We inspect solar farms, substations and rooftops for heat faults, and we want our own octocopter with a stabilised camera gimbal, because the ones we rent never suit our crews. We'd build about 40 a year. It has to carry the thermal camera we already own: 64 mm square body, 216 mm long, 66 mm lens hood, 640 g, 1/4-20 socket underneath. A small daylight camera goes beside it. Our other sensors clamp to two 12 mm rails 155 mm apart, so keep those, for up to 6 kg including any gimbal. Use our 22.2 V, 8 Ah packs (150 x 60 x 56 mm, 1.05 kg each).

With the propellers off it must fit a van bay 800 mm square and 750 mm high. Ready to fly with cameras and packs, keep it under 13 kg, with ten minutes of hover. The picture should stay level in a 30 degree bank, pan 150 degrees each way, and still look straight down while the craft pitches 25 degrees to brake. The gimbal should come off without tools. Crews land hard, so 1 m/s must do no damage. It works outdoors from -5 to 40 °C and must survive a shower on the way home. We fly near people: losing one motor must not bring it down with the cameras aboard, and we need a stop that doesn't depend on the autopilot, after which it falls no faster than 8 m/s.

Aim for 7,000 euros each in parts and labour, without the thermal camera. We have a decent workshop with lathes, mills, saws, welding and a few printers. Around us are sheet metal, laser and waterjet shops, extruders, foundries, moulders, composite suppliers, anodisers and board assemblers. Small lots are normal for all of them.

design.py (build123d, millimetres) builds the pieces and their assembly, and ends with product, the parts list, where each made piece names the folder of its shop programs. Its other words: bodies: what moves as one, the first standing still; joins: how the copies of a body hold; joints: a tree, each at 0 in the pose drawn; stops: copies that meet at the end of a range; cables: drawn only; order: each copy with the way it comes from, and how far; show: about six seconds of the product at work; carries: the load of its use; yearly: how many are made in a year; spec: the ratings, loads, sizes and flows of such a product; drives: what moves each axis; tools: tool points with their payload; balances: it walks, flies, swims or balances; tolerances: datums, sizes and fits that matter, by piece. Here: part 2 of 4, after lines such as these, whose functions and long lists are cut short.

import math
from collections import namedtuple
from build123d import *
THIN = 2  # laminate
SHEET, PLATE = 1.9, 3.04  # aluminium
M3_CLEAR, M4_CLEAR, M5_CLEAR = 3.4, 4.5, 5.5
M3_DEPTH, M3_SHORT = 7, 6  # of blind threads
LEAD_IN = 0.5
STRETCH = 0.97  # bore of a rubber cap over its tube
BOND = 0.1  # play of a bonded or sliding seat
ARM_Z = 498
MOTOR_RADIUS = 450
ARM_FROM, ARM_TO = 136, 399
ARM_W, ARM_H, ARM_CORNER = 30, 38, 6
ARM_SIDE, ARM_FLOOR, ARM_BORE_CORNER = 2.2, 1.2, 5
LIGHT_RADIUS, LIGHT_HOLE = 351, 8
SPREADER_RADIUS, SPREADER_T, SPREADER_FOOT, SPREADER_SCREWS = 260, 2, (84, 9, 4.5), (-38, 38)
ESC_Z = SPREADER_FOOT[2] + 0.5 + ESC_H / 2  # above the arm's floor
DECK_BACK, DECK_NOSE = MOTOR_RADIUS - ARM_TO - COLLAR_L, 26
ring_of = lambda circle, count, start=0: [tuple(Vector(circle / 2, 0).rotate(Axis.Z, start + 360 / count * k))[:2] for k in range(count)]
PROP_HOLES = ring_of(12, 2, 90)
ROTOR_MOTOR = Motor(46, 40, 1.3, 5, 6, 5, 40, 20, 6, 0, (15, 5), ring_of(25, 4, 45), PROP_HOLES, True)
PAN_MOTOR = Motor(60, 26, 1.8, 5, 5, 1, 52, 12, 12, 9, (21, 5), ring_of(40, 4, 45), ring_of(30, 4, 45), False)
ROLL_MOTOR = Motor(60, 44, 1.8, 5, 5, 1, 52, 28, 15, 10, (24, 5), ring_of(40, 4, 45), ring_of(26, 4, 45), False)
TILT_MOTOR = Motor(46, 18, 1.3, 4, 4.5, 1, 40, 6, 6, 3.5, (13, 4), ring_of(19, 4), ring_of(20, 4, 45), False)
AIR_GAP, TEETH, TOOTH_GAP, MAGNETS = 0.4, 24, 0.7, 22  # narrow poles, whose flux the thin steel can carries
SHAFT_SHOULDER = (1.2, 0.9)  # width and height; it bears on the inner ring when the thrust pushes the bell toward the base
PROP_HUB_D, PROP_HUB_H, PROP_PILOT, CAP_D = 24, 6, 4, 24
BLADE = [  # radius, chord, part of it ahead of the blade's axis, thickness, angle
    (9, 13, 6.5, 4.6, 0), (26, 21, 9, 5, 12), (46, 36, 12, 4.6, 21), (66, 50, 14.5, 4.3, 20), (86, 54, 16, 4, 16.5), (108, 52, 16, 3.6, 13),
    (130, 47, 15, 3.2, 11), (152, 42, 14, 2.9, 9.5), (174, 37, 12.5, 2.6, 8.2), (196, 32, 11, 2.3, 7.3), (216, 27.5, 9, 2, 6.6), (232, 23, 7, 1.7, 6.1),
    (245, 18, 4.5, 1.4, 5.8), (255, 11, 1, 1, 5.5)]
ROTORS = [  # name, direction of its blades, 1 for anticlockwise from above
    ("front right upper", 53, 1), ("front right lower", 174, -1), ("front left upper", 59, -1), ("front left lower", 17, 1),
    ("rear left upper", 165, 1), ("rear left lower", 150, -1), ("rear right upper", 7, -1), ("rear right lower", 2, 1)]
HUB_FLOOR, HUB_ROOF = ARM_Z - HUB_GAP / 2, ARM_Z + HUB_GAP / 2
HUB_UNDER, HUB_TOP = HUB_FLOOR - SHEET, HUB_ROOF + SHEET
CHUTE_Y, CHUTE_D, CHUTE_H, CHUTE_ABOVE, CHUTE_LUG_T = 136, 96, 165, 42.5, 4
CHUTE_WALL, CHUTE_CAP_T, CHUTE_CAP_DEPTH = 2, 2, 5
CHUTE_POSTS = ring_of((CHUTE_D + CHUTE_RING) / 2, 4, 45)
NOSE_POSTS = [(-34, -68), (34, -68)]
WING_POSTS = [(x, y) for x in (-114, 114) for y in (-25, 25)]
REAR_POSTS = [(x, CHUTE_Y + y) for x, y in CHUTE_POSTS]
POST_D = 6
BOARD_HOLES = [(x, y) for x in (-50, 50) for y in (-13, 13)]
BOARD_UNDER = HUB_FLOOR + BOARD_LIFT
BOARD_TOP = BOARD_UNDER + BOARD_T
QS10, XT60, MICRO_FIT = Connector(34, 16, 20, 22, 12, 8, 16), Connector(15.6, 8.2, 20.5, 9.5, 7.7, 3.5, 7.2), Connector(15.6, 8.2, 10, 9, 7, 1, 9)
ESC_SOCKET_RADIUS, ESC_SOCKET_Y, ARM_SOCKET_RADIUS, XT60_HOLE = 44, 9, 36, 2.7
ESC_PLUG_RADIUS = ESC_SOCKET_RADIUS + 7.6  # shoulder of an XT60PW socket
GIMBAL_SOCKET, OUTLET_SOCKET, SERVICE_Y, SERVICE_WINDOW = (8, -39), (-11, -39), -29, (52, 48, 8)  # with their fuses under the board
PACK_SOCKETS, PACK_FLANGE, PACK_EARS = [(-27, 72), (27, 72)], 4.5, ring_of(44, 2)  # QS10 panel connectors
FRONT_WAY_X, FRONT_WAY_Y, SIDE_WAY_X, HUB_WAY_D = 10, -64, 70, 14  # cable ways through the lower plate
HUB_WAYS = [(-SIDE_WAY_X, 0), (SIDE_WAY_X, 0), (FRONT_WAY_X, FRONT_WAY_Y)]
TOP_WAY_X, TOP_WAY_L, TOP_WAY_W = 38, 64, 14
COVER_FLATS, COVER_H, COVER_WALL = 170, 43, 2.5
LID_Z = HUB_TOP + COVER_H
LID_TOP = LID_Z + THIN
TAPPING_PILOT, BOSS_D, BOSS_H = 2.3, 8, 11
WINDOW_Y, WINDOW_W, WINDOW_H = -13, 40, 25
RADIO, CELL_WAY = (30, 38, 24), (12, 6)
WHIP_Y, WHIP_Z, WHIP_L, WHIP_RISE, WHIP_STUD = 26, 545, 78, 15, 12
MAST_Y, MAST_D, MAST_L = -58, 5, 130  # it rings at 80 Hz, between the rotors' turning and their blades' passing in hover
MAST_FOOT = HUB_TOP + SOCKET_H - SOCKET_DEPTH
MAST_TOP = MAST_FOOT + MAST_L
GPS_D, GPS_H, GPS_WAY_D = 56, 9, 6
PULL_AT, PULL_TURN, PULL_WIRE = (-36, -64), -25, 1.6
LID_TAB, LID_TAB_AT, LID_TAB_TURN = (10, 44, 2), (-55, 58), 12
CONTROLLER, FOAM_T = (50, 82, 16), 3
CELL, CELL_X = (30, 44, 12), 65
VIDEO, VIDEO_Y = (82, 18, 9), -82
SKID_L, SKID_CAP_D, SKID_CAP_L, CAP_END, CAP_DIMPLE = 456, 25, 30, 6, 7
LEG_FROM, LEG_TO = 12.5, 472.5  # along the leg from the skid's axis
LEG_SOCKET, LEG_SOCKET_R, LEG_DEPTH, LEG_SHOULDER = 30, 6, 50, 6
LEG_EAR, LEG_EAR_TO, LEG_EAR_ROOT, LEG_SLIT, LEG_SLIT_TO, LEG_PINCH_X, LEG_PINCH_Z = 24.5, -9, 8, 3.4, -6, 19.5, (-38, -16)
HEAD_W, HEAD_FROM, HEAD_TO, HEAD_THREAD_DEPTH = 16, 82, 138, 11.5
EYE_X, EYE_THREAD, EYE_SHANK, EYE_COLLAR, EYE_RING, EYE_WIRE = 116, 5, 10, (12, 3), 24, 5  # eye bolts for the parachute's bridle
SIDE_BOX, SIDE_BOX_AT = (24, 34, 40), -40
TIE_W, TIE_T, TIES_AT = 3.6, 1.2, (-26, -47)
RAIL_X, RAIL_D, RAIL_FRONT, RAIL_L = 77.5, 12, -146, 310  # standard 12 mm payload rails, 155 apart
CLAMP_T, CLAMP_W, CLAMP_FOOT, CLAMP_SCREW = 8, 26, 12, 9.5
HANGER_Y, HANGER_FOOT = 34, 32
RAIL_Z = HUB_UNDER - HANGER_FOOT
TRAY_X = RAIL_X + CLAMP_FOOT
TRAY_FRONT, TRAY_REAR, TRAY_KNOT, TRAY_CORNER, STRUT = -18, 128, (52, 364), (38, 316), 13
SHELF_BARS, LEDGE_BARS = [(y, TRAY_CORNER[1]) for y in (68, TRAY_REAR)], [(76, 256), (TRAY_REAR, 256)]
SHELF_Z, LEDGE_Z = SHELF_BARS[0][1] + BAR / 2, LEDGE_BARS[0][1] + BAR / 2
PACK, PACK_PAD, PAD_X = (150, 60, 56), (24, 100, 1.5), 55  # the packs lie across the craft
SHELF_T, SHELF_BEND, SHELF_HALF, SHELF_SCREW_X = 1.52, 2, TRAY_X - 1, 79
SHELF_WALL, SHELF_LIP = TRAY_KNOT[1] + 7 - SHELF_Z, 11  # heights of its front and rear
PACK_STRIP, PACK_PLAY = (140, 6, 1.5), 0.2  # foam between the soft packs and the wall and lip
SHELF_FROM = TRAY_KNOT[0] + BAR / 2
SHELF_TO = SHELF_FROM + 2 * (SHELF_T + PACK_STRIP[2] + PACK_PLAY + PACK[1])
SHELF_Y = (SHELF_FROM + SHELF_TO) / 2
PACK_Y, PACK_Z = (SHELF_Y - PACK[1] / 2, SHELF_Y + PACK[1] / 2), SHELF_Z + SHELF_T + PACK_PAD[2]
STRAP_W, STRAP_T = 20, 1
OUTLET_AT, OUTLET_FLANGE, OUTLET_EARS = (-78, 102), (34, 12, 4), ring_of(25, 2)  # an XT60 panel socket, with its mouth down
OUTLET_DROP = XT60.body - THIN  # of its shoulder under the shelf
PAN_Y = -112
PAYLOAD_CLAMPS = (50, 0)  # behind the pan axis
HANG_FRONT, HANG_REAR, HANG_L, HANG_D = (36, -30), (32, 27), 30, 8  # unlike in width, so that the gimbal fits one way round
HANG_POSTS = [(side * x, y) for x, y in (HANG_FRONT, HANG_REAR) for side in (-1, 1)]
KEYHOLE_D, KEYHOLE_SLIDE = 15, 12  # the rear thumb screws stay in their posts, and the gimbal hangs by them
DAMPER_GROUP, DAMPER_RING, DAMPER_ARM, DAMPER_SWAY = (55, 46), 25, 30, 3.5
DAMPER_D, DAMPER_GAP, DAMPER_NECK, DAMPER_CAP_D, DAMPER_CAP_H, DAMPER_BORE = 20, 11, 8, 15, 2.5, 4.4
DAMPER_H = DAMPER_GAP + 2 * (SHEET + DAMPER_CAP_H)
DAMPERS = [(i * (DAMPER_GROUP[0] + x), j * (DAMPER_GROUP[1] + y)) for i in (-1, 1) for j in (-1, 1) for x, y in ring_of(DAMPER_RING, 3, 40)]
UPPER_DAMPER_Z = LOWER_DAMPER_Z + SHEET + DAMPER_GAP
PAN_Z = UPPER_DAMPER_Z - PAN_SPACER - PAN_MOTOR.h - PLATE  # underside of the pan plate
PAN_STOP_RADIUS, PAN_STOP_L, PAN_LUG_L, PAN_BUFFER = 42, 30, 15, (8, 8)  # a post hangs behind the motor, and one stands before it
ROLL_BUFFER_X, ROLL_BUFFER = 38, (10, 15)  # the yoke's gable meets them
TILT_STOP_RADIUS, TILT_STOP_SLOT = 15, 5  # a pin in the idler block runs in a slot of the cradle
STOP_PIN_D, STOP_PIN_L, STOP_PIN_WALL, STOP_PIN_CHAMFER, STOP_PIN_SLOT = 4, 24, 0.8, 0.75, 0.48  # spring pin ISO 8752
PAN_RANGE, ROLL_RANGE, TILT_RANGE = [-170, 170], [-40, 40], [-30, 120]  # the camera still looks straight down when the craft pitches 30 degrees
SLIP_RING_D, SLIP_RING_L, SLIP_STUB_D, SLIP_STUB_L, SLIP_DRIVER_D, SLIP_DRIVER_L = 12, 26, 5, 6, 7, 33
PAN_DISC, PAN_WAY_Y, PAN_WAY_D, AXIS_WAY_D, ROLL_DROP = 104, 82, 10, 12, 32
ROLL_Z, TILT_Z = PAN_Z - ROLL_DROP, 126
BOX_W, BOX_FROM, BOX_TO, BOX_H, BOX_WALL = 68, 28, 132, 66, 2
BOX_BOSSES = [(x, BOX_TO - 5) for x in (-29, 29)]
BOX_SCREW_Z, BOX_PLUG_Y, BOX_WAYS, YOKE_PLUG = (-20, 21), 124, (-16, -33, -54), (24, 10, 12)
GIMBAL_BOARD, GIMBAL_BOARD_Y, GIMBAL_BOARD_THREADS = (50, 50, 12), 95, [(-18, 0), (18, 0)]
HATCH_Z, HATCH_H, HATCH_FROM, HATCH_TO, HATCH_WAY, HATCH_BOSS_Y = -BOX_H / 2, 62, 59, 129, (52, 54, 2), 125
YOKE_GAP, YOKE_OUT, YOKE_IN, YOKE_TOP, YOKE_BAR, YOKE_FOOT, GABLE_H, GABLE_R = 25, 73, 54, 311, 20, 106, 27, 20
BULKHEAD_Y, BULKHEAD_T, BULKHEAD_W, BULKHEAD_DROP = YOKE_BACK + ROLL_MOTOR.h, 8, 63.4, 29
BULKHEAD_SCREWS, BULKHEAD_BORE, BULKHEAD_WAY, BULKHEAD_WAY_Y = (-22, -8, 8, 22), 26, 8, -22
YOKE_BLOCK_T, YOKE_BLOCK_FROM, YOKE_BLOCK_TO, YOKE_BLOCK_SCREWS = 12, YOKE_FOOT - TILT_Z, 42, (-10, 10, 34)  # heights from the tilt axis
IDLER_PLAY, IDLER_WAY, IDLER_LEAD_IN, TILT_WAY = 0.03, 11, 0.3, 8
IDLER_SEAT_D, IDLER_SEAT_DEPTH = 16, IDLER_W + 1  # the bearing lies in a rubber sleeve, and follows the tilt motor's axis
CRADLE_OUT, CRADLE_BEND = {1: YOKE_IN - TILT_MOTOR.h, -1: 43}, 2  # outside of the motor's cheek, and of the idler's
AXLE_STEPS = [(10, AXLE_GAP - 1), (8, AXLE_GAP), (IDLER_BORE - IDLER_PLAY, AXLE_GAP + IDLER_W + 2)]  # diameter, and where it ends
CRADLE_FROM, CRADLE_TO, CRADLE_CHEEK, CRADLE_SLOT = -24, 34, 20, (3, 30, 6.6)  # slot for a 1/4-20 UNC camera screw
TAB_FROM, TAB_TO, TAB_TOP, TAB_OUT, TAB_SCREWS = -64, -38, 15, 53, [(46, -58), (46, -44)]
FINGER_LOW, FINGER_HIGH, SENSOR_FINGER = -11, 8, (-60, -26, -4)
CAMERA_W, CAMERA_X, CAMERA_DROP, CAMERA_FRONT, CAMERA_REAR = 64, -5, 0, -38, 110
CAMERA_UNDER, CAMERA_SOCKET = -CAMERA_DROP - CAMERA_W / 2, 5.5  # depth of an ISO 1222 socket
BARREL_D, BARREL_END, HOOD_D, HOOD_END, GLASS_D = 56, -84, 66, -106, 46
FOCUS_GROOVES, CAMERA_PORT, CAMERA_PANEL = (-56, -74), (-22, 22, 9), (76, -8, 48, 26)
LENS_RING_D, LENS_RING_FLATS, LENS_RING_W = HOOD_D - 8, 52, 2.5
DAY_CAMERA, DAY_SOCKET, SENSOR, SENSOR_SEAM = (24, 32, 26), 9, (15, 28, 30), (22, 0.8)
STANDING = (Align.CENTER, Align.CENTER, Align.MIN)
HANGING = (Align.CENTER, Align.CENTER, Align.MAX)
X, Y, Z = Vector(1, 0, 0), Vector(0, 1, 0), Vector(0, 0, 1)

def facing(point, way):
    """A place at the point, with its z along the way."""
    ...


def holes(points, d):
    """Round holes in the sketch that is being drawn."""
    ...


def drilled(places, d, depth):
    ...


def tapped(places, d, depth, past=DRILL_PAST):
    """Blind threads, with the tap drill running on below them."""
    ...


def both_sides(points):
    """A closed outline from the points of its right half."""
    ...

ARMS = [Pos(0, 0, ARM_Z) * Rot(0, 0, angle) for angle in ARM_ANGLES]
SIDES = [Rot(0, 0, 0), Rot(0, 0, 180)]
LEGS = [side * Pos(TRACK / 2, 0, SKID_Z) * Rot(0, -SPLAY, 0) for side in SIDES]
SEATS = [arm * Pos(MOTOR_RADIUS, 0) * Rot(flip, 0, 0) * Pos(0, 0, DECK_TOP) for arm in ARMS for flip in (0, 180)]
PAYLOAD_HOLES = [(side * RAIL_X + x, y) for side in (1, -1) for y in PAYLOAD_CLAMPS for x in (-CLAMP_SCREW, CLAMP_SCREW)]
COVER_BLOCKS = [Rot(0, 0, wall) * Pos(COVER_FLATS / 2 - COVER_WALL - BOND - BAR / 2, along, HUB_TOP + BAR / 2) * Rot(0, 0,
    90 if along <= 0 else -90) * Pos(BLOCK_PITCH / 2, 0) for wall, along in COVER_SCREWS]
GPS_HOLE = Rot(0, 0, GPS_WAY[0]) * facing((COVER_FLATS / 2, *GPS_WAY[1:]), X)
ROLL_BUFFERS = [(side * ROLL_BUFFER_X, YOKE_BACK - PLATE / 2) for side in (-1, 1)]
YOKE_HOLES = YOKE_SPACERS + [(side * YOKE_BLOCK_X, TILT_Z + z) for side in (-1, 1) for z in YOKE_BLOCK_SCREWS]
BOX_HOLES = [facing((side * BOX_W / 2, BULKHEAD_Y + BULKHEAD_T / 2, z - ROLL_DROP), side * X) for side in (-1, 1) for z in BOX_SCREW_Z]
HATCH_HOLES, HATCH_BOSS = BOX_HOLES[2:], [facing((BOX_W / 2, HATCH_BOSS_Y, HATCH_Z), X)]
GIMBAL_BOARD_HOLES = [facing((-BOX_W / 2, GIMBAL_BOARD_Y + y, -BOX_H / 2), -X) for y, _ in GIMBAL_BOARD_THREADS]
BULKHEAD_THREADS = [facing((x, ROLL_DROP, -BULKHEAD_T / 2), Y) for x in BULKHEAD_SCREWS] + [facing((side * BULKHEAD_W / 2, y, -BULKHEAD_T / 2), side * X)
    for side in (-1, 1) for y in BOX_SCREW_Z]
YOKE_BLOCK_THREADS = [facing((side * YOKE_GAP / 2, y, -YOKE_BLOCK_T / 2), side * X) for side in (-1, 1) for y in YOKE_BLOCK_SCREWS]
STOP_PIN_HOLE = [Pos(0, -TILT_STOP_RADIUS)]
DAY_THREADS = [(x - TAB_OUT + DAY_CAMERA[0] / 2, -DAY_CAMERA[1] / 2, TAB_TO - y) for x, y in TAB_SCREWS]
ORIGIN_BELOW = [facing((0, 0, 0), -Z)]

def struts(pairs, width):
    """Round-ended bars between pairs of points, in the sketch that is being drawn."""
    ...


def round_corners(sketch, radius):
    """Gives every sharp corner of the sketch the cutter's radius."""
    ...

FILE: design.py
# ---- Gimbal; plates are drawn about the pan axis


def make_payload_plate():
    wide, front, rear = RAIL_X + CLAMP_W / 2 + 2, HANG_FRONT[1] - 12, PAYLOAD_CLAMPS[0] + 9
    with BuildPart() as plate:
        with BuildSketch() as plan:
            Polygon(*both_sides([(50, front), (58, -8), (wide, -8), (wide, rear)]), align=None)
            fillet(plan.vertices(), 4)
            with Locations((0, 2)):
                RectangleRounded(36, 62, 10, mode=Mode.SUBTRACT)
            with Locations((0, 25)), GridLocations(140, 0, 2, 1):
                RectangleRounded(26, 28, 6, mode=Mode.SUBTRACT)
            holes(PAYLOAD_HOLES, M3_CLEAR)
            holes(HANG_POSTS[:2], M4_CLEAR)
            holes([(x, y + KEYHOLE_SLIDE) for x, y in HANG_POSTS[2:]], KEYHOLE_D)
            with Locations(*[(x, y + KEYHOLE_SLIDE / 2) for x, y in HANG_POSTS[2:]]):
                SlotCenterToCenter(KEYHOLE_SLIDE, M4_CLEAR, rotation=90, mode=Mode.SUBTRACT)
        extrude(amount=PLATE)
    return plate.part


def damper_plate(middle_d, lug_w):
    """A cross with a pad for three dampers at each end, and a lug at the pan stop."""
    ends = [(i * DAMPER_GROUP[0], j * DAMPER_GROUP[1]) for i, j in ((-1, -1), (1, 1), (-1, 1), (1, -1))]
    with BuildSketch() as plan:
        Circle(middle_d / 2)
        struts([ends[:2], ends[2:]], DAMPER_ARM)
        struts([((0, 0), (0, PAN_STOP_RADIUS))], lug_w)
        with Locations(*ends):
            Circle(DAMPER_RING / 2 + DAMPER_D / 2)
        round_corners(plan, 2)
        holes(DAMPERS, DAMPER_NECK)
    return plan.sketch


def make_upper_damper_plate():
    """Lies on the dampers, and the pan motor hangs from it. The posts pass through it freely."""
    outline = damper_plate(64, 16)
    with BuildPart() as plate:
        with BuildSketch():
            add(outline)
            holes([(0, 0)], HUB_WAY_D)
            holes(HANG_POSTS, HANG_D + 2 * DAMPER_SWAY)
            holes(PAN_MOTOR.bell_holes + [(0, PAN_STOP_RADIUS)], M3_CLEAR)
        extrude(amount=SHEET)
    return plate.part


def make_lower_damper_plate():
    """Hangs on the posts."""
    outline = damper_plate(98, 28)
    with BuildPart() as plate:
        with BuildSketch():
            add(outline)
            holes([(0, 0)], PAN_MOTOR.d + 2 * DAMPER_SWAY)
            SlotCenterPoint((0, PAN_STOP_RADIUS / 2), (0, PAN_STOP_RADIUS), POST_D + 2 * DAMPER_SWAY, mode=Mode.SUBTRACT)
            holes(HANG_POSTS, M4_CLEAR)
        extrude(amount=SHEET)
    return plate.part


def make_pan_plate():
    """Hangs from the pan motor; it carries the roll bulkhead and is the roof of the box."""
    with BuildPart() as plate:
        with BuildSketch() as plan:
            Circle(PAN_DISC / 2)
            with Locations((0, BOX_TO / 2)):
                RectangleRounded(BOX_W, BOX_TO, 3)
            round_corners(plan, 6)
            holes([(0, 0)], SLIP_DRIVER_D + 2 * BOND)
            holes([(0, PAN_WAY_Y)], PAN_WAY_D)
            holes(PAN_MOTOR.base_holes + BOX_BOSSES + [(x, BULKHEAD_Y + BULKHEAD_T / 2) for x in BULKHEAD_SCREWS] + [(0, -PAN_STOP_RADIUS)], M3_CLEAR)
            holes(ROLL_BUFFERS, M4_CLEAR)
        extrude(amount=PLATE)
    return plate.part


def make_roll_bulkhead():
    """The roll motor's base seats on z = 0, about the origin; y is up"""
    with BuildPart() as bulkhead:
        with BuildSketch():
            with Locations((0, (ROLL_DROP - BULKHEAD_DROP) / 2)):
                RectangleRounded(BULKHEAD_W, ROLL_DROP + BULKHEAD_DROP, 2)
            holes([(0, 0)], BULKHEAD_BORE)
            holes([(0, BULKHEAD_WAY_Y)], BULKHEAD_WAY)
            holes(ROLL_MOTOR.base_holes, M3_CLEAR)
        extrude(amount=-BULKHEAD_T)
        tapped(BULKHEAD_THREADS, 3, M3_SHORT)
    return bulkhead.part


def make_gimbal_box():
    """Hides the roll motor and the controller. Its rim lies on z = 0, under the pan plate."""
    middle, length = (BOX_FROM + BOX_TO) / 2, BOX_TO - BOX_FROM
    with BuildPart() as box:
        with BuildSketch():
            with Locations((0, middle)):
                RectangleRounded(BOX_W, length, 3)
        extrude(amount=-BOX_H)
        offset(amount=-BOX_WALL, openings=box.faces().sort_by(Axis.Z)[-1])
        with Locations(*BOX_BOSSES):
            Cylinder(BOSS_D / 2, BOSS_H, align=HANGING)
        with BuildSketch(Plane.XZ.offset(-BOX_FROM)):
            SlotCenterToCenter(2 * ROLL_DROP, ROLL_MOTOR.d + 2, rotation=90)
        extrude(amount=-BOX_WALL - 1, mode=Mode.SUBTRACT)
        with BuildSketch(Plane.YZ.offset(BOX_W / 2)):
            with Locations((GIMBAL_BOARD_Y, HATCH_Z)):
                RectangleRounded(*HATCH_WAY)
        extrude(amount=-BOX_WALL, mode=Mode.SUBTRACT)
        with BuildSketch(Plane.YZ.offset(BOX_W / 2 - BOX_WALL)):
            SlotCenterPoint((HATCH_BOSS_Y + 1, HATCH_Z), (HATCH_BOSS_Y, HATCH_Z), BOSS_D)
        extrude(amount=BOX_WALL - BOSS_H)
        drilled([Pos(x, y) for x, y in BOX_BOSSES] + HATCH_BOSS, TAPPING_PILOT, BOSS_H)
        drilled(BOX_HOLES + GIMBAL_BOARD_HOLES, M3_CLEAR, BOX_WALL)
        drilled([facing((-BOX_W / 2, BOX_PLUG_Y, z), -X) for z in BOX_WAYS], 6.5, BOX_WALL)
    return box.part


def make_box_hatch():
    """Its x is the craft's y, and its y the height from the box's rim"""
    with BuildPart() as hatch:
        with BuildSketch():
            with Locations(((HATCH_FROM + HATCH_TO) / 2, HATCH_Z)):
                RectangleRounded(HATCH_TO - HATCH_FROM, HATCH_H, 3)
            holes([(hole.position.Y, hole.position.Z) for hole in HATCH_HOLES + HATCH_BOSS], M3_CLEAR)
        extrude(amount=THIN)
    return hatch.part


def yoke_outline():
    """An upturned U; x is across and y is the height above the floor."""
    with BuildSketch() as outline:
        Polygon(*both_sides([(0, YOKE_TOP - YOKE_BAR), (YOKE_IN, YOKE_TOP - YOKE_BAR), (YOKE_IN, YOKE_FOOT), (YOKE_OUT, YOKE_FOOT), (YOKE_OUT, YOKE_TOP)]), align=None)
        fillet(outline.vertices().group_by(Axis.Y)[-1], 10)
        fillet(outline.vertices().group_by(Axis.Y)[0], 5)
        fillet(outline.vertices().filter_by(lambda corner: abs(abs(corner.X) - YOKE_IN) < 0.1 and corner.Y > TILT_Z), 3)
        holes(YOKE_HOLES, M3_CLEAR)
    return outline.sketch


def make_yoke_front_plate():
    outline = yoke_outline()
    with BuildPart() as plate:
        extrude(outline, amount=THIN, dir=Z)
    return plate.part


def make_yoke_rear_plate():
    """Its gable is screwed to the roll motor's bell."""
    outline = yoke_outline()
    with BuildPart() as plate:
        with BuildSketch() as plan:
            Polygon((-YOKE_IN, YOKE_TOP), (YOKE_IN, YOKE_TOP), (0, ROLL_Z + GABLE_H), align=None)
            fillet(plan.vertices().group_by(Axis.Y)[-1], GABLE_R)
            add(outline)
            holes([(0, ROLL_Z)], AXIS_WAY_D)
            holes([(x, ROLL_Z + y) for x, y in ROLL_MOTOR.bell_holes], M3_CLEAR)
        extrude(amount=PLATE)
    return plate.part


def yoke_block():
    """Fills the foot of a yoke leg. The tilt axis is z, the inner face z = 0, and y is up."""
    with BuildPart() as block:
        with Locations((0, YOKE_BLOCK_FROM)):
            Box(YOKE_GAP, YOKE_BLOCK_TO - YOKE_BLOCK_FROM, YOKE_BLOCK_T, align=(Align.CENTER, Align.MIN, Align.MAX))
        fillet(block.edges().filter_by(Axis.Z), 2)
        tapped(YOKE_BLOCK_THREADS, 3, M3_DEPTH)
    return block.part


def make_tilt_motor_block():
    blank = yoke_block()
    with BuildPart() as block:
        add(blank)
        drilled([Pos(x, y) for x, y in TILT_MOTOR.base_holes], M3_CLEAR, YOKE_BLOCK_T)
        drilled([Pos()], TILT_WAY, YOKE_BLOCK_T)
    return block.part


def make_idler_block():
    blank = yoke_block()
    with BuildPart() as block:
        add(blank)
        CounterSinkHole(IDLER_SEAT_D / 2, IDLER_SEAT_D / 2 + IDLER_LEAD_IN, IDLER_SEAT_DEPTH, 90)
        drilled([Pos()], IDLER_WAY, YOKE_BLOCK_T)
        drilled(STOP_PIN_HOLE, STOP_PIN_D, YOKE_BLOCK_T)
    return block.part


def make_tilt_axle():
    """Screwed to the cradle's cheek at z = 0; its journal runs in the idler bearing."""
    with BuildPart() as axle:
        for d, length in AXLE_STEPS:
            Cylinder(d / 2, length, align=STANDING)
        chamfer(axle.faces().sort_by(Axis.Z)[-1].edges(), LEAD_IN)
        tapped(ORIGIN_BELOW, 3, M3_DEPTH)
    return axle.part


def cradle_cheek(side):
    """Outline of a cheek above its bend: along y, and height from the tilt axis. The one at +x bears the tab."""
    low = CAMERA_UNDER + CRADLE_BEND
    back = [(CRADLE_FROM, low), (CRADLE_TO, low), (CRADLE_TO, low + 8), (CRADLE_CHEEK - 4, CRADLE_CHEEK), (4 - CRADLE_CHEEK, CRADLE_CHEEK)]
    if side > 0:
        return back + [(CRADLE_FROM, FINGER_HIGH), (TAB_TO, FINGER_HIGH), (TAB_TO, TAB_TOP - SHEET - CRADLE_BEND), (TAB_FROM, TAB_TOP - SHEET - CRADLE_BEND),
            (TAB_FROM, FINGER_LOW + 8), (CRADLE_FROM, FINGER_LOW - 8)]
    tip, under, over = SENSOR_FINGER
    return back + [(CRADLE_FROM, over), (tip, over), (tip, under), (CRADLE_FROM, under)]


def stop_pin_at(tilt):
    """Where the idler's cheek sees the stop pin."""
    return tuple(Vector(0, -TILT_STOP_RADIUS).rotate(Axis.Z, -tilt))[:2]


def make_cradle():
    """Bent from sheet about the tilt axis, which is x: a floor, two cheeks and a tab for the daylight camera."""
    inner, outer = CRADLE_BEND, CRADLE_BEND + SHEET
    width, middle, tab_root = CRADLE_OUT[1] + CRADLE_OUT[-1], (CRADLE_OUT[1] - CRADLE_OUT[-1]) / 2, CRADLE_OUT[1] + inner
    with BuildPart() as cradle:
        with BuildSketch(Plane.XZ.offset(-CRADLE_TO)):
            with Locations((middle, CAMERA_UNDER + outer + inner)):
                RectangleRounded(width, 2 * (outer + inner + SHEET), outer)
                RectangleRounded(width - 2 * SHEET, 2 * (outer + inner), inner, mode=Mode.SUBTRACT)
            with Locations((middle, CAMERA_UNDER + inner)):
                Rectangle(2 * width, 20, align=(Align.CENTER, Align.MIN), mode=Mode.SUBTRACT)
        extrude(amount=CRADLE_TO - CRADLE_FROM)
        for side in (-1, 1):
            with BuildSketch(Plane.YZ.offset(side * (CRADLE_OUT[side] - SHEET / 2))):
                Polygon(*cradle_cheek(side), align=None)
                holes(TILT_MOTOR.bell_holes if side > 0 else [(0, 0)], M3_CLEAR)
                if side < 0:
                    with BuildLine(mode=Mode.PRIVATE) as swing:
                        ThreePointArc(stop_pin_at(TILT_RANGE[0]), stop_pin_at(0), stop_pin_at(TILT_RANGE[1]))
                    SlotArc(swing.edge(), TILT_STOP_SLOT, mode=Mode.SUBTRACT)
            extrude(amount=SHEET / 2, both=True)
        with BuildSketch(Plane.XZ.offset(-TAB_TO)):
            with Locations((tab_root, TAB_TOP - outer)):
                Circle(outer)
                Circle(inner, mode=Mode.SUBTRACT)
                Rectangle(outer, outer, align=(Align.MAX, Align.MIN), mode=Mode.INTERSECT)
            with Locations((tab_root, TAB_TOP)):
                Rectangle(TAB_OUT - tab_root, SHEET, align=(Align.MIN, Align.MAX))
        extrude(amount=TAB_TO - TAB_FROM)
        drilled([Pos(x, y, TAB_TOP) for x, y in TAB_SCREWS], M3_CLEAR, SHEET)
        with BuildSketch(Plane.XY.offset(CAMERA_UNDER)):
            with Locations((CAMERA_X, CRADLE_SLOT[0])):
                SlotOverall(*CRADLE_SLOT[1:], rotation=90)
        extrude(amount=-SHEET, mode=Mode.SUBTRACT)
    return cradle.part


# ---- Bought units


def motor_base(m):
    """The mounting face is z = 0. A tube carries the stator and both bearings."""
    seat, width = m.bearing
    top = m.h - m.lid - 1
    with BuildPart() as base:
        Cylinder(m.d / 2 - 1, m.base, align=STANDING)
        chamfer(base.edges().group_by(Axis.Z)[0], 2 if m.vented else 0.5)
        Cylinder(seat / 2 + 1.5, top, align=STANDING)
        if m.vented:
            with PolarLocations(m.d / 2 - 4, 4):
                Box(11, 11, 2 * m.base, mode=Mode.SUBTRACT)
        drilled([Pos(0, 0, top)], seat - 2, top)
        drilled([Pos(0, 0, top)], seat, width)
        drilled([facing((0, 0, 0), -Z)], seat, width + 1)
        drilled([facing((x, y, 0), -Z) for x, y in m.base_holes], 3, m.base)
    return base.part


def motor_stator(m):
    """A laminated core with a coil on each tooth."""
    tube, room = m.bearing[0] / 2 + 1.5, m.h - m.lid - m.base
    with BuildPart() as stator:
        with Locations((0, 0, m.base + room / 2)):
            Cylinder(m.stator / 2, m.stack)
            with PolarLocations(m.stator / 2, TEETH, 180 / TEETH):
                Box(m.stator - 2 * tube - 4, TOOTH_GAP, m.stack, mode=Mode.SUBTRACT)
            with PolarLocations((m.stator / 2 + tube + 1) / 2, TEETH):
                Box(m.stator / 2 - tube - 4, tube * 5 / TEETH, room - 1.6)
            Cylinder(tube, room, mode=Mode.SUBTRACT)
    return stator.part


def motor_bell(m):
    """The turning bell with its magnets, and its shaft, which a shoulder and a clip hold both ways."""
    inside, roof = m.d / 2 - m.can, m.h - m.lid
    with BuildPart() as bell:
        with BuildSketch(Plane.XZ):
            crown = [(m.d / 2, m.h - m.crown - 1.5), (m.d / 2 - m.crown, m.h - 1.5), (PROP_HUB_D / 2, m.h - 1.5),
                (PROP_HUB_D / 2, m.h)] if m.vented else [(m.d / 2, m.h - m.crown), (m.d / 2 - m.crown, m.h)]
            Polygon((0, roof), (inside, roof), (inside, m.base + 1), (m.d / 2, m.base + 1), *crown, (0, m.h), align=None)
        revolve(axis=Axis.Z)
        with Locations((0, 0, (m.base + roof) / 2)), PolarLocations(m.stator / 2 + AIR_GAP, MAGNETS):
            Box(inside - m.stator / 2 - AIR_GAP + 0.2, m.stator / 9, m.stack, align=(Align.MIN, Align.CENTER, Align.CENTER))
        with Locations((0, 0, 0.3)):
            Cylinder(m.shaft / 2, roof, align=STANDING)
            Cylinder(m.shaft / 2 + 1.2, 0.6, align=STANDING)
        with Locations((0, 0, roof)):
            Cylinder(m.shaft / 2 + SHAFT_SHOULDER[0], SHAFT_SHOULDER[1], align=HANGING)
        if m.vented:
            with Locations((0, 0, roof)), PolarLocations(m.d / 2 - 6.5, 6):
                Cylinder(3.8, m.lid, align=STANDING, mode=Mode.SUBTRACT)
            with Locations((0, 0, m.h)):
                Cylinder(PROP_PILOT / 2, PROP_HUB_H + SHEET, align=STANDING)
        else:
            drilled([Pos(0, 0, m.h)], m.bore, m.h)
        if m.bell_holes:
            drilled([Pos(x, y, m.h) for x, y in m.bell_holes], 3, m.lid)
    return bell.part


def make_slip_ring():
    """Its case stands on z = 0"""
    with BuildPart() as capsule:
        Cylinder(SLIP_RING_D / 2, SLIP_RING_L, align=STANDING)
        chamfer(capsule.edges().filter_by(GeomType.CIRCLE), LEAD_IN)
        drilled(ORIGIN_BELOW, SLIP_STUB_D + BOND, SLIP_RING_L - 2)
    return capsule.part


def make_slip_ring_rotor():
    """Its stub stands out of the case, below z = 0"""
    with BuildPart() as rotor:
        with Locations((0, 0, -SLIP_STUB_L)):
            Cylinder(SLIP_STUB_D / 2, SLIP_STUB_L + SLIP_RING_L - 2 - BOND, align=STANDING)
        chamfer(rotor.edges().sort_by(Axis.Z)[0], LEAD_IN)
    return rotor.part


def sleeve(outside, bore, length):
    with BuildPart() as ring:
        with BuildSketch():
            Circle(outside / 2)
            Circle(bore / 2, mode=Mode.SUBTRACT)
        extrude(amount=length)
    return ring.part


def motor_bearing(m):
    return sleeve(m.bearing[0], m.shaft + 0.04, m.bearing[1])


def motor_bearings(m, seats):
    return [seat * Pos(0, 0, z) for seat in seats for z in (1, m.h - m.lid - 1 - m.bearing[1])]


def make_propeller(hand):
    """Two twisted blades along x, which lift toward +z; hand 1 turns anticlockwise."""
    def aerofoil(radius, chord, ahead, thickness, angle):
        at = lambda part, rise: Vector(radius, ahead - part * chord, rise * thickness).rotate(Axis.X, angle) + Z * PROP_HUB_H / 2
        upper = [at(1, -0.15), at(0.7, 0.3), at(0.35, 0.55), at(0.1, 0.36), at(0, -0.05)]
        lower = [at(0.1, -0.4), at(0.35, -0.45), at(0.7, -0.33), at(1, -0.35)]
        return Wire([Edge.make_spline(upper + lower, parameters=list(range(9))), Edge.make_line(lower[-1], upper[0])])
    blade = Solid.make_loft([aerofoil(*row) for row in BLADE])
    blade = blade if hand > 0 else blade.mirror(Plane.XZ)
    with BuildPart() as propeller:
        Cylinder(PROP_HUB_D / 2, PROP_HUB_H, align=STANDING)
        with PolarLocations(0, 2):
            add(blade)
        drilled([Pos(0, 0, PROP_HUB_H)], PROP_PILOT + 0.05, PROP_HUB_H)
        drilled([Pos(x, y, PROP_HUB_H) for x, y in PROP_HOLES], 3.2, PROP_HUB_H)
    return propeller.part


def case(size, radius=2, threads=()):
    """A cased unit that stands on z = 0, with its M3 holes."""
    with BuildPart() as unit:
        Box(*size, align=STANDING)
        fillet(unit.edges().filter_by(Axis.Z), radius)
        chamfer(unit.faces().sort_by(Axis.Z)[-1].edges(), radius / 3)
        if threads:
            drilled([facing((x, y, 0), -Z) for x, y in threads], 3, 6)
    return unit.part


def make_battery():
    with BuildPart() as pack:
        Box(*PACK, align=STANDING)
        fillet(pack.edges(), 3)
    return pack.part


def make_strap():
    """A loop round the length of one pack and the shelf."""
    width, height = PACK[0], PACK_Z + PACK[2] - SHELF_Z
    with BuildPart() as strap:
        with BuildSketch(Plane.XZ):
            RectangleRounded(width + 2 * STRAP_T, height + 2 * STRAP_T, 3 + STRAP_T)
            RectangleRounded(width, height, 3, mode=Mode.SUBTRACT)
        extrude(amount=STRAP_W / 2, both=True)
    return strap.part


def keyed(c, inset=0):
    """Section of a connector; two cut corners let it mate one way round only."""
    x, y, cut = c.w / 2 - inset, c.t / 2 - inset, c.t / 4
    return [(x, -y), (x, y), (cut - x, y), (-x, y - cut), (-x, cut - y), (cut - x, -y)]


def hooded_half(c):
    """The half of a connector that has the pins. Its mouth is z = 0."""
    with BuildPart() as half:
        with BuildSketch():
            Polygon(*keyed(c), align=None)
        extrude(amount=c.hood)
        with BuildSketch():
            Polygon(*keyed(c, 0.9), align=None)
            holes(ring_of(c.pitch, 2), c.pin)
        extrude(amount=c.nose, mode=Mode.SUBTRACT)
    return half.part


def nosed_half(c):
    """The half whose nose, above z = 0, hides its contacts."""
    with BuildPart() as half:
        with BuildSketch():
            Polygon(*keyed(c), align=None)
        extrude(amount=-c.body)
        with BuildSketch():
            Polygon(*keyed(c, 1), align=None)
            holes(ring_of(c.pitch, 2), c.pin)
        extrude(amount=c.nose)
    return half.part


def make_battery_socket():
    """Its flange, with a nut in each ear, lies on the lower plate."""
    half = hooded_half(QS10)
    with BuildPart() as socket:
        with BuildSketch(Plane.XY.offset(QS10.hood / 2)):
            struts([PACK_EARS], 9)
            RectangleRounded(QS10.w + 2, QS10.t + 2, 2)
            Polygon(*keyed(QS10, 0.5), align=None, mode=Mode.SUBTRACT)
            holes(PACK_EARS, 3)
        extrude(amount=PACK_FLANGE)
        add(half)
    return socket.part


def make_payload_outlet():
    """Its flange, with a nut in each ear, is screwed under the accessory shelf."""
    half = nosed_half(XT60)
    with BuildPart() as outlet:
        with BuildSketch(Plane.XY.offset(-OUTLET_DROP)):
            RectangleRounded(*OUTLET_FLANGE[:2], 3)
            holes(OUTLET_EARS, 3)
        extrude(amount=OUTLET_FLANGE[2])
        add(half)
    return outlet.part


def make_gimbal_socket():
    half, wall = hooded_half(MICRO_FIT), -MICRO_FIT.t / 2
    with BuildPart() as socket:
        add(half)
        with BuildSketch(Plane.YZ):
            Polygon((wall, 1), (wall, 4), (wall - 1, 4), align=None)  # catch
        extrude(amount=1.7, both=True)
    return socket.part


def make_gimbal_plug():
    """A thumb on the tail of its latch frees it."""
    half, wall = nosed_half(MICRO_FIT), -MICRO_FIT.t / 2
    with BuildPart() as plug:
        add(half)
        with BuildSketch(Plane.YZ):
            Polygon((wall, -5), (wall, -4), (wall - 1.1, -4), (wall - 1.1, 4.1), (wall - 0.4, 4.1), (wall - 1.1, 6), (wall - 2.1, 6), (wall - 2.1, -9), (wall - 1.1, -9),
                (wall - 1.1, -5), align=None)
        extrude(amount=1.7, both=True)
    return plug.part


def make_eye_bolt():
    """Its collar seats on z = 0."""
    across, height = EYE_COLLAR
    with BuildPart() as bolt:
        Cylinder(EYE_THREAD / 2, EYE_SHANK, align=HANGING)
        chamfer(bolt.edges().sort_by(Axis.Z)[0], LEAD_IN)
        Cylinder(across / 2, height, align=STANDING)
        with Locations(facing((0, 0, 1 + EYE_RING / 2), Y)):
            Torus((EYE_RING - EYE_WIRE) / 2, EYE_WIRE / 2)
    return bolt.part


def make_box_tie():
    """Drawn tight round a leg mount's socket and the box on it."""
    half, back = LEG_SOCKET / 2, -LEG_SOCKET / 2 - SIDE_BOX[0]
    edge = [(back, SIDE_BOX[1] / 2), (-half, SIDE_BOX[1] / 2), (half - 4, half), (LEG_EAR, HEAD_W / 2)]
    with BuildSketch() as bundle:
        Polygon(*[(x, -y) for x, y in edge], *reversed(edge), align=None)
        fillet(bundle.vertices().group_by(Axis.X)[0], 2)
        fillet(bundle.vertices().group_by(Axis.X)[-2], LEG_SOCKET_R)
    with BuildPart() as tie:
        with BuildSketch():
            offset(bundle.sketch, amount=TIE_T)
            with Locations((-half, SIDE_BOX[1] / 2)):
                Rectangle(6.4, 4.6, align=(Align.MAX, Align.MIN))  # head
            add(bundle.sketch, mode=Mode.SUBTRACT)
        extrude(amount=TIE_W / 2, both=True)
    return tie.part


def make_roll_buffer():
    """Hangs from its tapped steel plate at z = 0."""
    with BuildPart() as buffer:
        Cylinder(ROLL_BUFFER[0] / 2, ROLL_BUFFER[1], align=HANGING)
        drilled([Pos()], 4, M3_SHORT)
    return buffer.part


def make_stop_pin():
    with BuildPart() as pin:
        Cylinder(STOP_PIN_D / 2, STOP_PIN_L, align=HANGING)
        chamfer(pin.edges().filter_by(GeomType.CIRCLE), STOP_PIN_CHAMFER, STOP_PIN_WALL / 2)
        drilled([Pos()], STOP_PIN_D - 2 * STOP_PIN_WALL, STOP_PIN_L)
        Box(STOP_PIN_D, STOP_PIN_SLOT, STOP_PIN_L, align=(Align.MIN, Align.CENTER, Align.MAX), mode=Mode.SUBTRACT)
    return pin.part


def make_mast():
    with BuildPart() as mast:
        Cylinder(MAST_D / 2, MAST_L, align=STANDING)
    return mast.part

def make_parachute():
    """A spring launcher that throws its canopy straight up; its lugs lie on z = 0"""
    with BuildPart() as canister:
        with Locations((0, 0, CHUTE_ABOVE)):
            Cylinder(CHUTE_D / 2, CHUTE_H, align=HANGING)
        chamfer(canister.edges().sort_by(Axis.Z)[0], 3)
        drilled([Pos(0, 0, CHUTE_ABOVE)], CHUTE_D - 2 * CHUTE_WALL, CHUTE_CAP_DEPTH)
        with BuildSketch():
            struts([CHUTE_POSTS[0::2], CHUTE_POSTS[1::2]], 10)
            holes(CHUTE_POSTS, M3_CLEAR)
        extrude(amount=CHUTE_LUG_T)
    return canister.part


def make_parachute_cap():
    """Lies flush in the launcher's mouth, at z = 0, and is thrown off with the canopy"""
    with BuildPart() as cap:
        Cylinder(CHUTE_D / 2 - CHUTE_WALL, CHUTE_CAP_DEPTH, align=HANGING)
        drilled([facing((0, 0, -CHUTE_CAP_DEPTH), -Z)], CHUTE_D - 2 * (CHUTE_WALL + CHUTE_CAP_T), CHUTE_CAP_DEPTH - CHUTE_CAP_T)
    return cap.part


def make_satellite_antenna():
    """The mast ends at z = 0."""
    with BuildPart() as puck:
        with BuildSketch(Plane.XZ) as half:
            Polygon((0, -7), (4, -7), (6, -3), (GPS_D / 2, -3), (GPS_D / 2, 2), (GPS_D / 4, GPS_H - 3), (0, GPS_H - 3), align=None)
            fillet(half.vertices().group_by(Axis.X)[-1], 2)
        revolve(axis=Axis.Z)
        drilled([facing((0, 0, -7), -Z)], MAST_D + 0.05, 7)
    return puck.part


def rod(a, b, d):
    """A round bar from a to b, in the part that is being built."""
    a, b = Vector(a), Vector(b)
    with Locations(facing(a, b - a)):
        Cylinder(d / 2, (b - a).length, align=STANDING)


def make_whip_antenna():
    """Its threaded stud passes through the cover's wall, at x = 0."""
    knuckle = Vector(-26, 0, 0)
    with BuildPart() as whip:
        rod((WHIP_STUD, 0, 0), (0, 0, 0), 6)
        rod((0, 0, 0), knuckle, 9)
        with Locations(knuckle):
            Sphere(5)
        rod(knuckle, knuckle - X.rotate(Axis.Y, WHIP_RISE) * WHIP_L, 7)
    return whip.part


def make_video_antenna():
    """Stands out from the transmitter's end, at x = 0, and folds back across the nose."""
    bend, elbow, tip = Vector(20, 0, 0), Vector(15, -17, -12), Vector(-38, -21, -7)
    with BuildPart() as antenna:
        rod((0, 0, 0), bend, 6)
        rod(bend, elbow, 6.5)
        rod(elbow, tip, 11)
        for centre, d in ((bend, 8), (elbow, 12), (tip, 19)):
            with Locations(centre):
                Sphere(d / 2)
    return antenna.part


def rubber_cap(outside, bore, length, dimple=0):
    """The tube's end bears on z = 0."""
    with BuildPart() as cap:
        with Locations((0, 0, CAP_END)):
            Cylinder(outside / 2, length, align=HANGING)
        fillet(cap.edges().sort_by(Axis.Z)[-1], CAP_END)
        chamfer(cap.edges().sort_by(Axis.Z)[0], 5, 2)
        drilled([Pos()], STRETCH * bore, length)
        if dimple:
            drilled([Pos(0, 0, CAP_END)], dimple, CAP_END / 3)
    return cap.part


def grommet(hole, plate, lips=2):
    """Lines a cable's hole in a plate that lies on z = 0"""
    with BuildPart() as ring:
        Cylinder(hole / 2, plate, align=STANDING)
        with Locations(*[facing((0, 0, 0), -Z), Pos(0, 0, plate)][:lips]):
            Cone(hole / 2 + 1.5, hole / 2 + 0.5, 1.2, align=STANDING)
        Hole(hole / 2 - 1.2)
    return ring.part


def make_damper():
    """A hollow silicone ball, buttoned through a plate at each end."""
    gap, neck, cap, bore = DAMPER_GAP / 2, DAMPER_GAP / 2 + SHEET, DAMPER_H / 2, DAMPER_BORE / 2
    with BuildPart() as damper:
        with BuildSketch(Plane.XZ):
            with BuildLine():
                end = [(DAMPER_CAP_D / 2 - 1, gap), (DAMPER_NECK / 2, gap), (DAMPER_NECK / 2, neck), (DAMPER_CAP_D / 2, neck), (DAMPER_CAP_D / 2 - 1.5, cap),
                    (bore, cap), (bore, gap - 1.5), (DAMPER_D / 2 - 2.5, 0)]
                Polyline(*end, *[(r, -z) for r, z in reversed(end[:-1])])
                ThreePointArc(end[0], (DAMPER_D / 2, 0), (end[0][0], -gap))
            make_face()
        revolve(axis=Axis.Z)
    return damper.part


def make_thermal_camera():
    """Drawn about the tilt axis; it looks along -y."""
    with BuildPart() as camera:
        with BuildSketch(Plane.XZ.offset(-CAMERA_REAR)):
            with Locations((0, -CAMERA_DROP)):
                RectangleRounded(CAMERA_W, CAMERA_W, 5)
        extrude(amount=CAMERA_REAR - CAMERA_FRONT)
        chamfer(camera.faces().filter_by(Axis.Y).edges(), 2)
        with Locations(Pos(0, CAMERA_REAR, CAMERA_UNDER) * Rot(45, 0, 0)):
            Box(2 * CAMERA_W, 17, 17, mode=Mode.SUBTRACT)
        with BuildSketch(Plane.XY.offset(-CAMERA_DROP)):
            Polygon((0, CAMERA_FRONT), (BARREL_D / 2 - 3, CAMERA_FRONT), (BARREL_D / 2 - 3, CAMERA_FRONT - 8), (BARREL_D / 2, CAMERA_FRONT - 9),
                (BARREL_D / 2, BARREL_END + 2),
                    (HOOD_D / 2, BARREL_END - 2), (HOOD_D / 2, HOOD_END + 1), (HOOD_D / 2 - 1, HOOD_END), (HOOD_D / 2 - 4, HOOD_END), (HOOD_D / 2 - 4, HOOD_END + 3),
                    (GLASS_D / 2, HOOD_END + 3), (GLASS_D / 2, HOOD_END + 9), (0, HOOD_END + 9), align=None)
            with Locations(*[(BARREL_D / 2, y) for y in FOCUS_GROOVES]):
                Rectangle(2, 1.5, mode=Mode.SUBTRACT)
        revolve(axis=Axis((0, 0, -CAMERA_DROP), Y))
        with BuildSketch(Plane.XZ.offset(-CAMERA_FRONT)):
            with Locations((CAMERA_PORT[0], CAMERA_PORT[1] - CAMERA_DROP)):
                Circle(CAMERA_PORT[2] / 2)
                Circle(CAMERA_PORT[2] / 4, mode=Mode.SUBTRACT)
        extrude(amount=-1.5, mode=Mode.SUBTRACT)
        with BuildSketch(Plane.YZ.offset(-CAMERA_W / 2)):
            with Locations((CAMERA_PANEL[0], CAMERA_PANEL[1] - CAMERA_DROP)):
                RectangleRounded(*CAMERA_PANEL[2:], 3)
        extrude(amount=0.6, mode=Mode.SUBTRACT)
        drilled([facing((0, CRADLE_SLOT[0], CAMERA_UNDER), -Z)], 6.35, CAMERA_SOCKET)  # 1/4-20 UNC tripod thread
    return camera.part


def make_lens_ring():
    """The bright bezel round the thermal lens, flat at the top and the bottom."""
    with BuildPart() as ring:
        with BuildSketch() as plan:
            Circle(LENS_RING_D / 2)
            Rectangle(LENS_RING_D, LENS_RING_FLATS, mode=Mode.INTERSECT)
            offset(plan.sketch, amount=-LENS_RING_W, mode=Mode.SUBTRACT)
        extrude(amount=LENS_RING_W)
    return ring.part


def make_inertial_sensor():
    """A seam runs round its case, under its lid."""
    body, (height, groove) = case(SENSOR), SENSOR_SEAM
    with BuildPart() as sensor:
        add(body)
        with BuildSketch(Plane.XY.offset(height)):
            Rectangle(*SENSOR[:2])
            RectangleRounded(SENSOR[0] - groove, SENSOR[1] - groove, 2, mode=Mode.SUBTRACT)
        extrude(amount=groove, mode=Mode.SUBTRACT)
    return sensor.part


def make_daylight_camera():
    """It looks along z from its back, which is z = 0; y is up."""
    with BuildPart() as camera:
        Box(*DAY_CAMERA, align=STANDING)
        fillet(camera.edges().filter_by(Axis.Z), 2)
        Cylinder(4.5, DAY_SOCKET, align=HANGING)  # socket of its cable
        drilled([facing(mouth, -Y) for mouth in DAY_THREADS], 3, M3_SHORT)
    return camera.part


def glass(d, rim, bulge):
    with BuildPart() as lens:
        with BuildSketch(Plane.XZ):
            with BuildLine():
                Polyline((0, rim + bulge), (0, 0), (d / 2, 0), (d / 2, rim))
                TangentArc((0, rim + bulge), (d / 2, rim), tangent=(1, 0))
            make_face()
        revolve(axis=Axis.Z)
    return lens.part


def make_cable_plug():
    """A moulded plug whose stud enters a socket at z = 0."""
    with BuildPart() as plug:
        rod((0, 0, -BOX_WALL - 3), (0, 0, 0), 6.5)
        rod((0, 0, 0), (0, 0, 6), 9)
        rod((0, 0, 6), (0, 0, 22), 12)
        with Locations((0, 0, 22)):
            Cone(6, 3, 8, align=STANDING)
    return plug.part


HEADS = {  # diameter, height and key of a head
    ("button", 3): (5.7, 1.65, 2), ("button", 4): (7.6, 2.2, 2.5), ("button", 5): (9.5, 2.75, 3), ("button", 6.35): (11.1, 3.35, 4),
    ("cap", 3): (5.5, 3, 2.5), ("cap", 4): (7, 4, 3), ("pan", 2.9): (5.5, 2.4, 2), ("thumb", 4): (14, 10, 0)}


def screw(kind, d, length):
    across, height, key = HEADS[kind, d]
    with BuildPart() as bolt:
        with BuildSketch(Plane.XZ):
            with BuildLine():
                rim = height * (0.15 if kind == "button" else 0.75)
                top = (key * 0.62 if kind == "button" else across / 2 - height / 4, height)
                Polyline(top, (0, height), (0, -length), (d * 0.38, -length), (d / 2, d * 0.12 - length), (d / 2, 0), (across / 2, 0), (across / 2, rim))
                RadiusArc((across / 2, rim), top, -(across * 0.6 if kind == "button" else height / 3))
            make_face()
        revolve(axis=Axis.Z)
        if key:
            with BuildSketch(Plane.XY.offset(height)):
                RegularPolygon(key / 2, 6, major_radius=False)
            extrude(amount=-height * 0.55, mode=Mode.SUBTRACT)
    return bolt.part


def nut(d, flats, height):
    with BuildPart() as hexagon:
        with BuildSketch():
            RegularPolygon(flats / 2, 6, major_radius=False)
            Circle(d / 2, mode=Mode.SUBTRACT)
        extrude(amount=height)
    return hexagon.part


# ---- Where each copy stands


def down(points, z):
    """Screws that go down into the work at this height."""
    return [Pos(x, y, z) for x, y in points]


def up(points, z):
    return [facing((x, y, z), -Z) for x, y in points]


def within(frames, places):
    return [frame * place for frame in frames for place in places]


PAN, ROLL, TILT = Pos(0, PAN_Y), Pos(0, PAN_Y, ROLL_Z), Pos(0, PAN_Y, TILT_Z)
UPRIGHT = Rot(90, 0, 0)  # a piece's y becomes the height, and its z points to the nose
PAN_SEAT = PAN * Pos(0, 0, PAN_Z + PLATE)
ROLL_SEAT = ROLL * Pos(0, BULKHEAD_Y) * UPRIGHT
TILT_SEAT, IDLER_SEAT = [TILT * side * Pos(YOKE_IN, 0) * Rot(0, 0, -90) * UPRIGHT for side in SIDES]
SPIN = [Pos(seat.position) * Rot(0, 0, angle) * Rot(180 * (k % 2), 0, 0) for k, (seat, (_, angle, _)) in enumerate(zip(SEATS, ROTORS))]
PROPS = [spin * Pos(0, 0, ROTOR_MOTOR.h) * (Pos(0, 0, PROP_HUB_H) * Rot(180, 0, 0) if k % 2 else Pos()) for k, spin in enumerate(SPIN)]
CAPS = within(SPIN, [Pos(0, 0, ROTOR_MOTOR.h + PROP_HUB_H)])
MOUNTS = within(LEGS, [Pos(0, 0, LEG_TO)])
LIGHTS = within(ARMS, [Pos(LIGHT_RADIUS, 0, -ARM_H / 2) * Rot(180, 0, 0)])
SPREADERS = within(ARMS, [Pos(SPREADER_RADIUS, 0, ARM_FLOOR - ARM_H / 2)])
ESC_PLUGS = within(ARMS, [Pos(ESC_PLUG_RADIUS, side * ESC_SOCKET_Y, BOARD_TOP + XT60.t / 2 - ARM_Z) * Plane.YZ.location for side in (1, -1)])
PACK_PLUGS = [Pos(x, y, HUB_FLOOR - QS10.hood / 2) * side for (x, y), side in zip(PACK_SOCKETS, SIDES)]
GIMBAL_PLUG = Pos(*GIMBAL_SOCKET, BOARD_UNDER - MICRO_FIT.hood)
END_PLATES = within(ARMS, [Pos(MOTOR_RADIUS + DECK_NOSE, 0) * Plane.YZ.location])
ROOTS, TIPS = within(ARMS, [Pos(ARM_FROM, 0)]), within(ARMS, [Pos(ARM_TO, 0)])
on_rails = lambda ys, turn: [Pos(side * RAIL_X, y, RAIL_Z) * frame * Rot(0, turn, 0) * UPRIGHT for side, frame in zip((1, -1), SIDES) for y in ys]
HANGERS = on_rails((-HANGER_Y, HANGER_Y), 0)
CLAMPS = on_rails((TRAY_FRONT, TRAY_REAR), 90) + on_rails([PAN_Y + y for y in PAYLOAD_CLAMPS], 180)
PULL = Pos(*PULL_AT, LID_TOP) * Rot(0, 0, PULL_TURN)
WHIP = Pos(-COVER_FLATS / 2, WHIP_Y, WHIP_Z)
SIDE_BOXES = within(MOUNTS, [Pos(-LEG_SOCKET / 2 - SIDE_BOX[0] / 2, 0, SIDE_BOX_AT - SIDE_BOX[2] / 2)])
DAY = TILT * Pos(TAB_OUT - DAY_CAMERA[0] / 2, TAB_TO, TAB_TOP + DAY_CAMERA[1] / 2) * UPRIGHT
BOX = PAN * Pos(0, 0, PAN_Z)
POSTS = NOSE_POSTS + WING_POSTS + REAR_POSTS
CAMERA = TILT * Pos(CAMERA_X, 0)
PAN_STOP, PAN_LUG = [(0, PAN_STOP_RADIUS)], [(0, -PAN_STOP_RADIUS)]
DAMPED_TOP = UPPER_DAMPER_Z + SHEET

AT = {
    "Lower hub plate": [Pos(0, 0, HUB_UNDER)],
    "Upper hub plate": [Pos(0, 0, HUB_ROOF)],
    "Hub standoff": down(POSTS, HUB_FLOOR),
    "Nose fairing": [Pos(0, 0, HUB_FLOOR)],
    "Root bracket": ROOTS,
    "Arm": ROOTS,
    "Front tip plug": TIPS[:2],
    "Rear tip plug": TIPS[2:],
    "Front motor deck": SEATS[:4],
    "Rear motor deck": SEATS[4:],
    "Front end plate": END_PLATES[:2],
    "Rear end plate": END_PLATES[2:],
    "Heat spreader": SPREADERS,
    "Speed controller": within(SPREADERS, [Pos(0, side * SPREADER_T / 2, ESC_Z) * Rot(-side * 90, 0, 0) for side in (1, -1)]),
    "Controller socket": ESC_PLUGS,
    "Controller plug": ESC_PLUGS,
    "Light board": LIGHTS,
    "Green light lens": LIGHTS[:1],
    "Red light lens": LIGHTS[1:2],
    "White light lens": LIGHTS[2:],
    "Rotor motor base": SEATS,
    "Rotor motor stator": SEATS,
    "Rotor motor bearing": motor_bearings(ROTOR_MOTOR, SEATS),
    "Rotor motor bell": SPIN,
    "Propeller CCW": [place for place, rotor in zip(PROPS, ROTORS) if rotor[2] > 0],
    "Propeller CW": [place for place, rotor in zip(PROPS, ROTORS) if rotor[2] < 0],
    "Propeller cap": CAPS,
    "Board standoff": down(BOARD_HOLES, HUB_FLOOR),
    "Power board": [Pos(0, 0, BOARD_UNDER)],
    "Battery socket": PACK_PLUGS,
    "Battery plug": PACK_PLUGS,
    "Gimbal socket": [GIMBAL_PLUG],
    "Gimbal plug": [GIMBAL_PLUG],
    "Cover block": COVER_BLOCKS,
    "Cover": [Pos(0, 0, HUB_TOP)],
    "Lid": [Pos(0, 0, LID_Z)],
    "Lid tab": [Pos(*LID_TAB_AT, LID_TOP) * Rot(0, 0, LID_TAB_TURN)],
    "Pull foot": [PULL],
    "Lid pull": [PULL],
    "Mast socket": [Pos(0, MAST_Y, HUB_TOP)],
    "Mast": [Pos(0, MAST_Y, MAST_FOOT)],
    "Satellite antenna": [Pos(0, MAST_Y, MAST_TOP)],
    "Controller pad": [Pos(0, 0, HUB_TOP)],
    "Flight controller": [Pos(0, 0, HUB_TOP + FOAM_T)],
    "Telemetry radio": [Pos(RADIO[0] / 2 - COVER_FLATS / 2 - 1, WINDOW_Y, HUB_TOP)],
    "Whip antenna": [WHIP],
    "Antenna washer": [WHIP * facing((COVER_WALL, 0, 0), X)],
    "Antenna nut": [WHIP * facing((COVER_WALL + 1.6, 0, 0), X)],
    "Hub grommet": down(HUB_WAYS, HUB_UNDER) + [PAN * Pos(0, 0, UPPER_DAMPER_Z)],
    "Cable seal": within(SIDES, [Pos(-TOP_WAY_X, 0, HUB_TOP)]),
    "Cover grommet": [Pos(0, 0, HUB_TOP) * GPS_HOLE * Pos(0, 0, -COVER_WALL)],
    "Pan plate grommet": [BOX * Pos(0, PAN_WAY_Y)],
    "Bulkhead grommet": [ROLL_SEAT * Pos(0, BULKHEAD_WAY_Y, -BULKHEAD_T)],
    "Axis bush": [ROLL * facing((0, YOKE_GAP / 2, 0), Y)],
    "Cell pad": [Pos(CELL_X, 0, HUB_TOP)],
    "Terminator cell": [Pos(CELL_X, 0, HUB_TOP + FOAM_T)],
    "Flight terminator": SIDE_BOXES[:1],
    "Control receiver": SIDE_BOXES[1:],
    "Box tie": within(MOUNTS, [Pos(0, 0, z) for z in TIES_AT]),
    "Video transmitter": [Pos(0, VIDEO_Y, HUB_UNDER) * Rot(180, 0, 0)],
    "Video antenna": [Pos(VIDEO[0] / 2, VIDEO_Y, HUB_UNDER - VIDEO[2] / 2 - 0.5)],
    "Parachute": [Pos(0, CHUTE_Y, HUB_TOP)],
    "Parachute cap": [Pos(0, CHUTE_Y, HUB_TOP + CHUTE_ABOVE)],
    "Eye bolt, thread lock": within(SIDES, [Pos(EYE_X, 0, HUB_TOP)]),
    "Leg mount": MOUNTS,
    "Leg": within(LEGS, [Pos(0, 0, LEG_FROM)]),
    "Skid tee": LEGS,
    "Skid": within(LEGS, [facing((0, -SKID_L / 2, 0), Y)]),
    "Skid cap": within(LEGS, [facing((0, end * SKID_L / 2, 0), end * Y) for end in (-1, 1)]),
    "Rail": [facing((x, RAIL_FRONT, RAIL_Z), Y) for x in (RAIL_X, -RAIL_X)],
    "Rail cap": [facing((x, y, RAIL_Z), way) for x in (RAIL_X, -RAIL_X) for y, way in ((RAIL_FRONT, -Y), (RAIL_FRONT + RAIL_L, Y))],
    "Rail hanger": HANGERS,
    "Rail clamp": CLAMPS,
    "Tray side": [Pos(x, 0) * Plane.YZ.location for x in (TRAY_X, -TRAY_X - PLATE)],
    "Tray bar": [Pos(0, y, z) for y, z in SHELF_BARS + LEDGE_BARS] + [Pos(0, *TRAY_KNOT) * UPRIGHT],
    "Battery shelf": [Pos(0, 0, SHELF_Z)],
    "Accessory shelf": [Pos(0, 0, LEDGE_Z)],
    "Payload outlet": [Pos(*OUTLET_AT, LEDGE_Z - OUTLET_DROP) * Rot(0, 0, 90) * Rot(180, 0, 0)],
    "Battery pad": [Pos(x, SHELF_Y, SHELF_Z + SHELF_T) for x in (-PAD_X, PAD_X)],
    "Shelf strip": [Pos(0, y, SHELF_Z + top - PACK_STRIP[1] / 2) * Rot(turn, 0, 0)
          for y, top, turn in ((SHELF_FROM + SHELF_T, SHELF_WALL, -90), (SHELF_FROM + SHELF_T, SHELF_LIP, -90), (SHELF_TO - SHELF_T, SHELF_LIP, 90))],
    "Battery": [Pos(0, y, PACK_Z) for y in PACK_Y],
    "Battery strap": [Pos(0, y, (SHELF_Z + PACK_Z + PACK[2]) / 2) for y in PACK_Y],
